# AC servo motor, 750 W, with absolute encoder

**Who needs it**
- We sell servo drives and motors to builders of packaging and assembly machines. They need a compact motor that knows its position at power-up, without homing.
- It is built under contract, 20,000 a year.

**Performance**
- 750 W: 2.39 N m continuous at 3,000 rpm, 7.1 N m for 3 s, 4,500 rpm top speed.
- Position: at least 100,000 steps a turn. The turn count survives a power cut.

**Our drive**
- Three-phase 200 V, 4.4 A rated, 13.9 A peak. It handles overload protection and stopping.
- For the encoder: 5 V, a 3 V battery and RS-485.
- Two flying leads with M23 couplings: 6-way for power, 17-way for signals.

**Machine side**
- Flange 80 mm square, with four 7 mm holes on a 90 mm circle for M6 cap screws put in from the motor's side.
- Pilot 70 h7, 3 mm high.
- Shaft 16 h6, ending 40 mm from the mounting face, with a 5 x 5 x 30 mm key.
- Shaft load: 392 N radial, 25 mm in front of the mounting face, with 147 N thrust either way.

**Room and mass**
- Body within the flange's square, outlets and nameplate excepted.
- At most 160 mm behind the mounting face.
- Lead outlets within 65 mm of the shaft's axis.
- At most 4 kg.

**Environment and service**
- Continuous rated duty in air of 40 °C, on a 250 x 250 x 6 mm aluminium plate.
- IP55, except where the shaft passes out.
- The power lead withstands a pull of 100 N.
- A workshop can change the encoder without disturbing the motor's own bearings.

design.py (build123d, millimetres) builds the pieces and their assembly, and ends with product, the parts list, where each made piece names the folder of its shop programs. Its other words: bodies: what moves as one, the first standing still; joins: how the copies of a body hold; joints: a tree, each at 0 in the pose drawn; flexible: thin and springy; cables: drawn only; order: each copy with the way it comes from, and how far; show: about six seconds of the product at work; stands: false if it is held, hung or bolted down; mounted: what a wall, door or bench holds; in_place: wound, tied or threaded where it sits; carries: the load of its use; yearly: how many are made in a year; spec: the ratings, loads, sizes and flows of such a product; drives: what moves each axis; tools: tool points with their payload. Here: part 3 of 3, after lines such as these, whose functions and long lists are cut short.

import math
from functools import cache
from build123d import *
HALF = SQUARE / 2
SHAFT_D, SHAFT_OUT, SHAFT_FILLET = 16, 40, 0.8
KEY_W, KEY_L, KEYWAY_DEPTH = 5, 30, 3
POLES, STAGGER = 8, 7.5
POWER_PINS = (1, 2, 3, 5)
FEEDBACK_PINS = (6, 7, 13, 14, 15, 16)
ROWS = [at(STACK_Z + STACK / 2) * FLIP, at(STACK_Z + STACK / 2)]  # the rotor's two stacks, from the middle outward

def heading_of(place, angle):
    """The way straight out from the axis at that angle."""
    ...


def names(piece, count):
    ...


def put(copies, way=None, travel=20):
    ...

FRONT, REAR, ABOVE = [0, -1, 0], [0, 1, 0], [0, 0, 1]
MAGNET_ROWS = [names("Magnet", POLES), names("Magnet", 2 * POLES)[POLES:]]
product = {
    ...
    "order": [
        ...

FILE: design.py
        {"group": "rotor", "steps": [
            put("Shaft-1"), put("Rotor end plate-1", REAR, 105), put("@core 1", REAR, 105), put("@core 2", REAR, 75), put("Rotor end plate-2", REAR, 45),
            *[put(magnet, heading_of(row, 360 * k / POLES + STAGGER / 2), 5) for row, magnets in zip(ROWS, MAGNET_ROWS) for k, magnet in enumerate(magnets)],
            {"put": ["Magnet wrap-1"], "in_place": "wound"}, put("Balance putty-1", FRONT, 5), put("Balance putty-2", REAR, 5),
            put(["Front bearing inner ring-1", "Front bearing outer ring-1"], FRONT, 65), put("Circlip-1", FRONT, 50),
            put(["Rear bearing inner ring-1", "Rear bearing outer ring-1"], REAR, 35), put("Hub pin-1", ABOVE)]},
        {"group": "bracket", "steps": [put("Rear bracket-1"), put("Dowel-2", FRONT), put("Rear O-ring-1", FRONT), put("Wave washer-1", FRONT), put("Bearing O-ring-1", FRONT)]},
        {"group": "disc", "steps": [put("Encoder hub-1"), put("Code disc-1", REAR), put("Turn count magnet-1", REAR)]},
        {"group": "board", "steps": [put("Encoder board-1"), put("Photodiode array-1", FRONT), put("Grating-1", FRONT), put("Encoder socket-1", REAR)]},
        {"group": "encoder", "steps": [
            put("Encoder base-1"), put(names("Board pin", 2), REAR), put("Encoder LED-1", FRONT),
            put(["Encoder bearing inner ring-1", "Encoder bearing outer ring-1"], REAR), put("Bearing spacer-1", REAR), put(["Encoder bearing inner ring-2", "Encoder bearing outer ring-2"], REAR),
            put("@disc", REAR, 25), put("@board", REAR), put(names("Board screw", 3), REAR), put("Encoder flexure-1", FRONT), put(names("Flexure screw", 3), FRONT)]},
        {"group": "cover", "steps": [put("Encoder cover-1"), put("Lead bush-1", ABOVE), put("Lead clamp-1", ABOVE), put(names("Clamp screw", 2), ABOVE)]},
        put("Front flange-1"), put("Dowel-1", REAR), put("Front O-ring-1", REAR),
        put("@rotor", REAR, 65), put("Bearing retainer-1", REAR, 115), put("Face cover-1", FRONT, 50), put(names("Face screw", 3), FRONT, 30),
        put("@wound frame", REAR, 120), put("@bracket", REAR, 35), put(names("Through bolt", 4), REAR, 110),
        put(["Earth terminal-1", "Earth terminal sleeve-1"], REAR), put("Earth washer-1", REAR), put("Earth screw-1", REAR),
        put("Outlet gasket-1", ABOVE), put("Outlet block-1", ABOVE), put(names("Outlet screw", 2), ABOVE), put("Gland seal-1", ABOVE), put("Gland collet-1", ABOVE), put("Gland nut-1", ABOVE),
        put("@encoder", REAR), put("Hub screw-1", REAR), put(names("Base screw", 3), REAR, 30),
        put("Cover gasket-1", REAR, 35), put("Encoder plug-1", [1, 0, 0], 10), put("@cover", REAR, 35), put(names("Cover screw", 4), REAR, 40),
        put(["Power coupling shell-1", "Power coupling insert-1", *names("Power coupling pin", len(POWER_PINS))], ABOVE, 40),
        put(["Feedback coupling shell-1", "Feedback coupling insert-1", "Feedback coupling grip-1", *names("Feedback coupling pin", len(FEEDBACK_PINS))], [1, 0, 0], 40),
        put("Key-1", ABOVE), put("Nameplate-1", ABOVE),
    ],
    "show": [{"move": {"shaft": 90}, "seconds": 0.7}, {"move": {"shaft": 180}, "seconds": 0.7}, {"move": {"shaft": -90}, "seconds": 1.1},
             {"move": {"shaft": 1080}, "seconds": 2.5, "steady": True}, {"move": {"shaft": 720}, "seconds": 1}],
    "stands": False,
    "mounted": ["Front flange-1"],  # bolted to the machine that it drives
    "carries": [{"on": ["Shaft-1"], "newtons": 392}],
    "spec": {
        "grams": 3400, "volts": 200, "watts": 750, "ip": 55,  # all but the gap round the shaft
        "mates": [["Front flange-1", "PCD 90"]],
        "loads": [{"on": "Shaft-1", "newtons": 392, "way": [0, 0, -1], "at": [0, KEY_L / 2 - SHAFT_OUT, HALF]},
                  {"on": "Shaft-1", "newtons": 147, "way": REAR, "at": [0, -SHAFT_OUT, HALF]}, {"joint": "shaft", "newton_metres": 7.1}],
    },
}
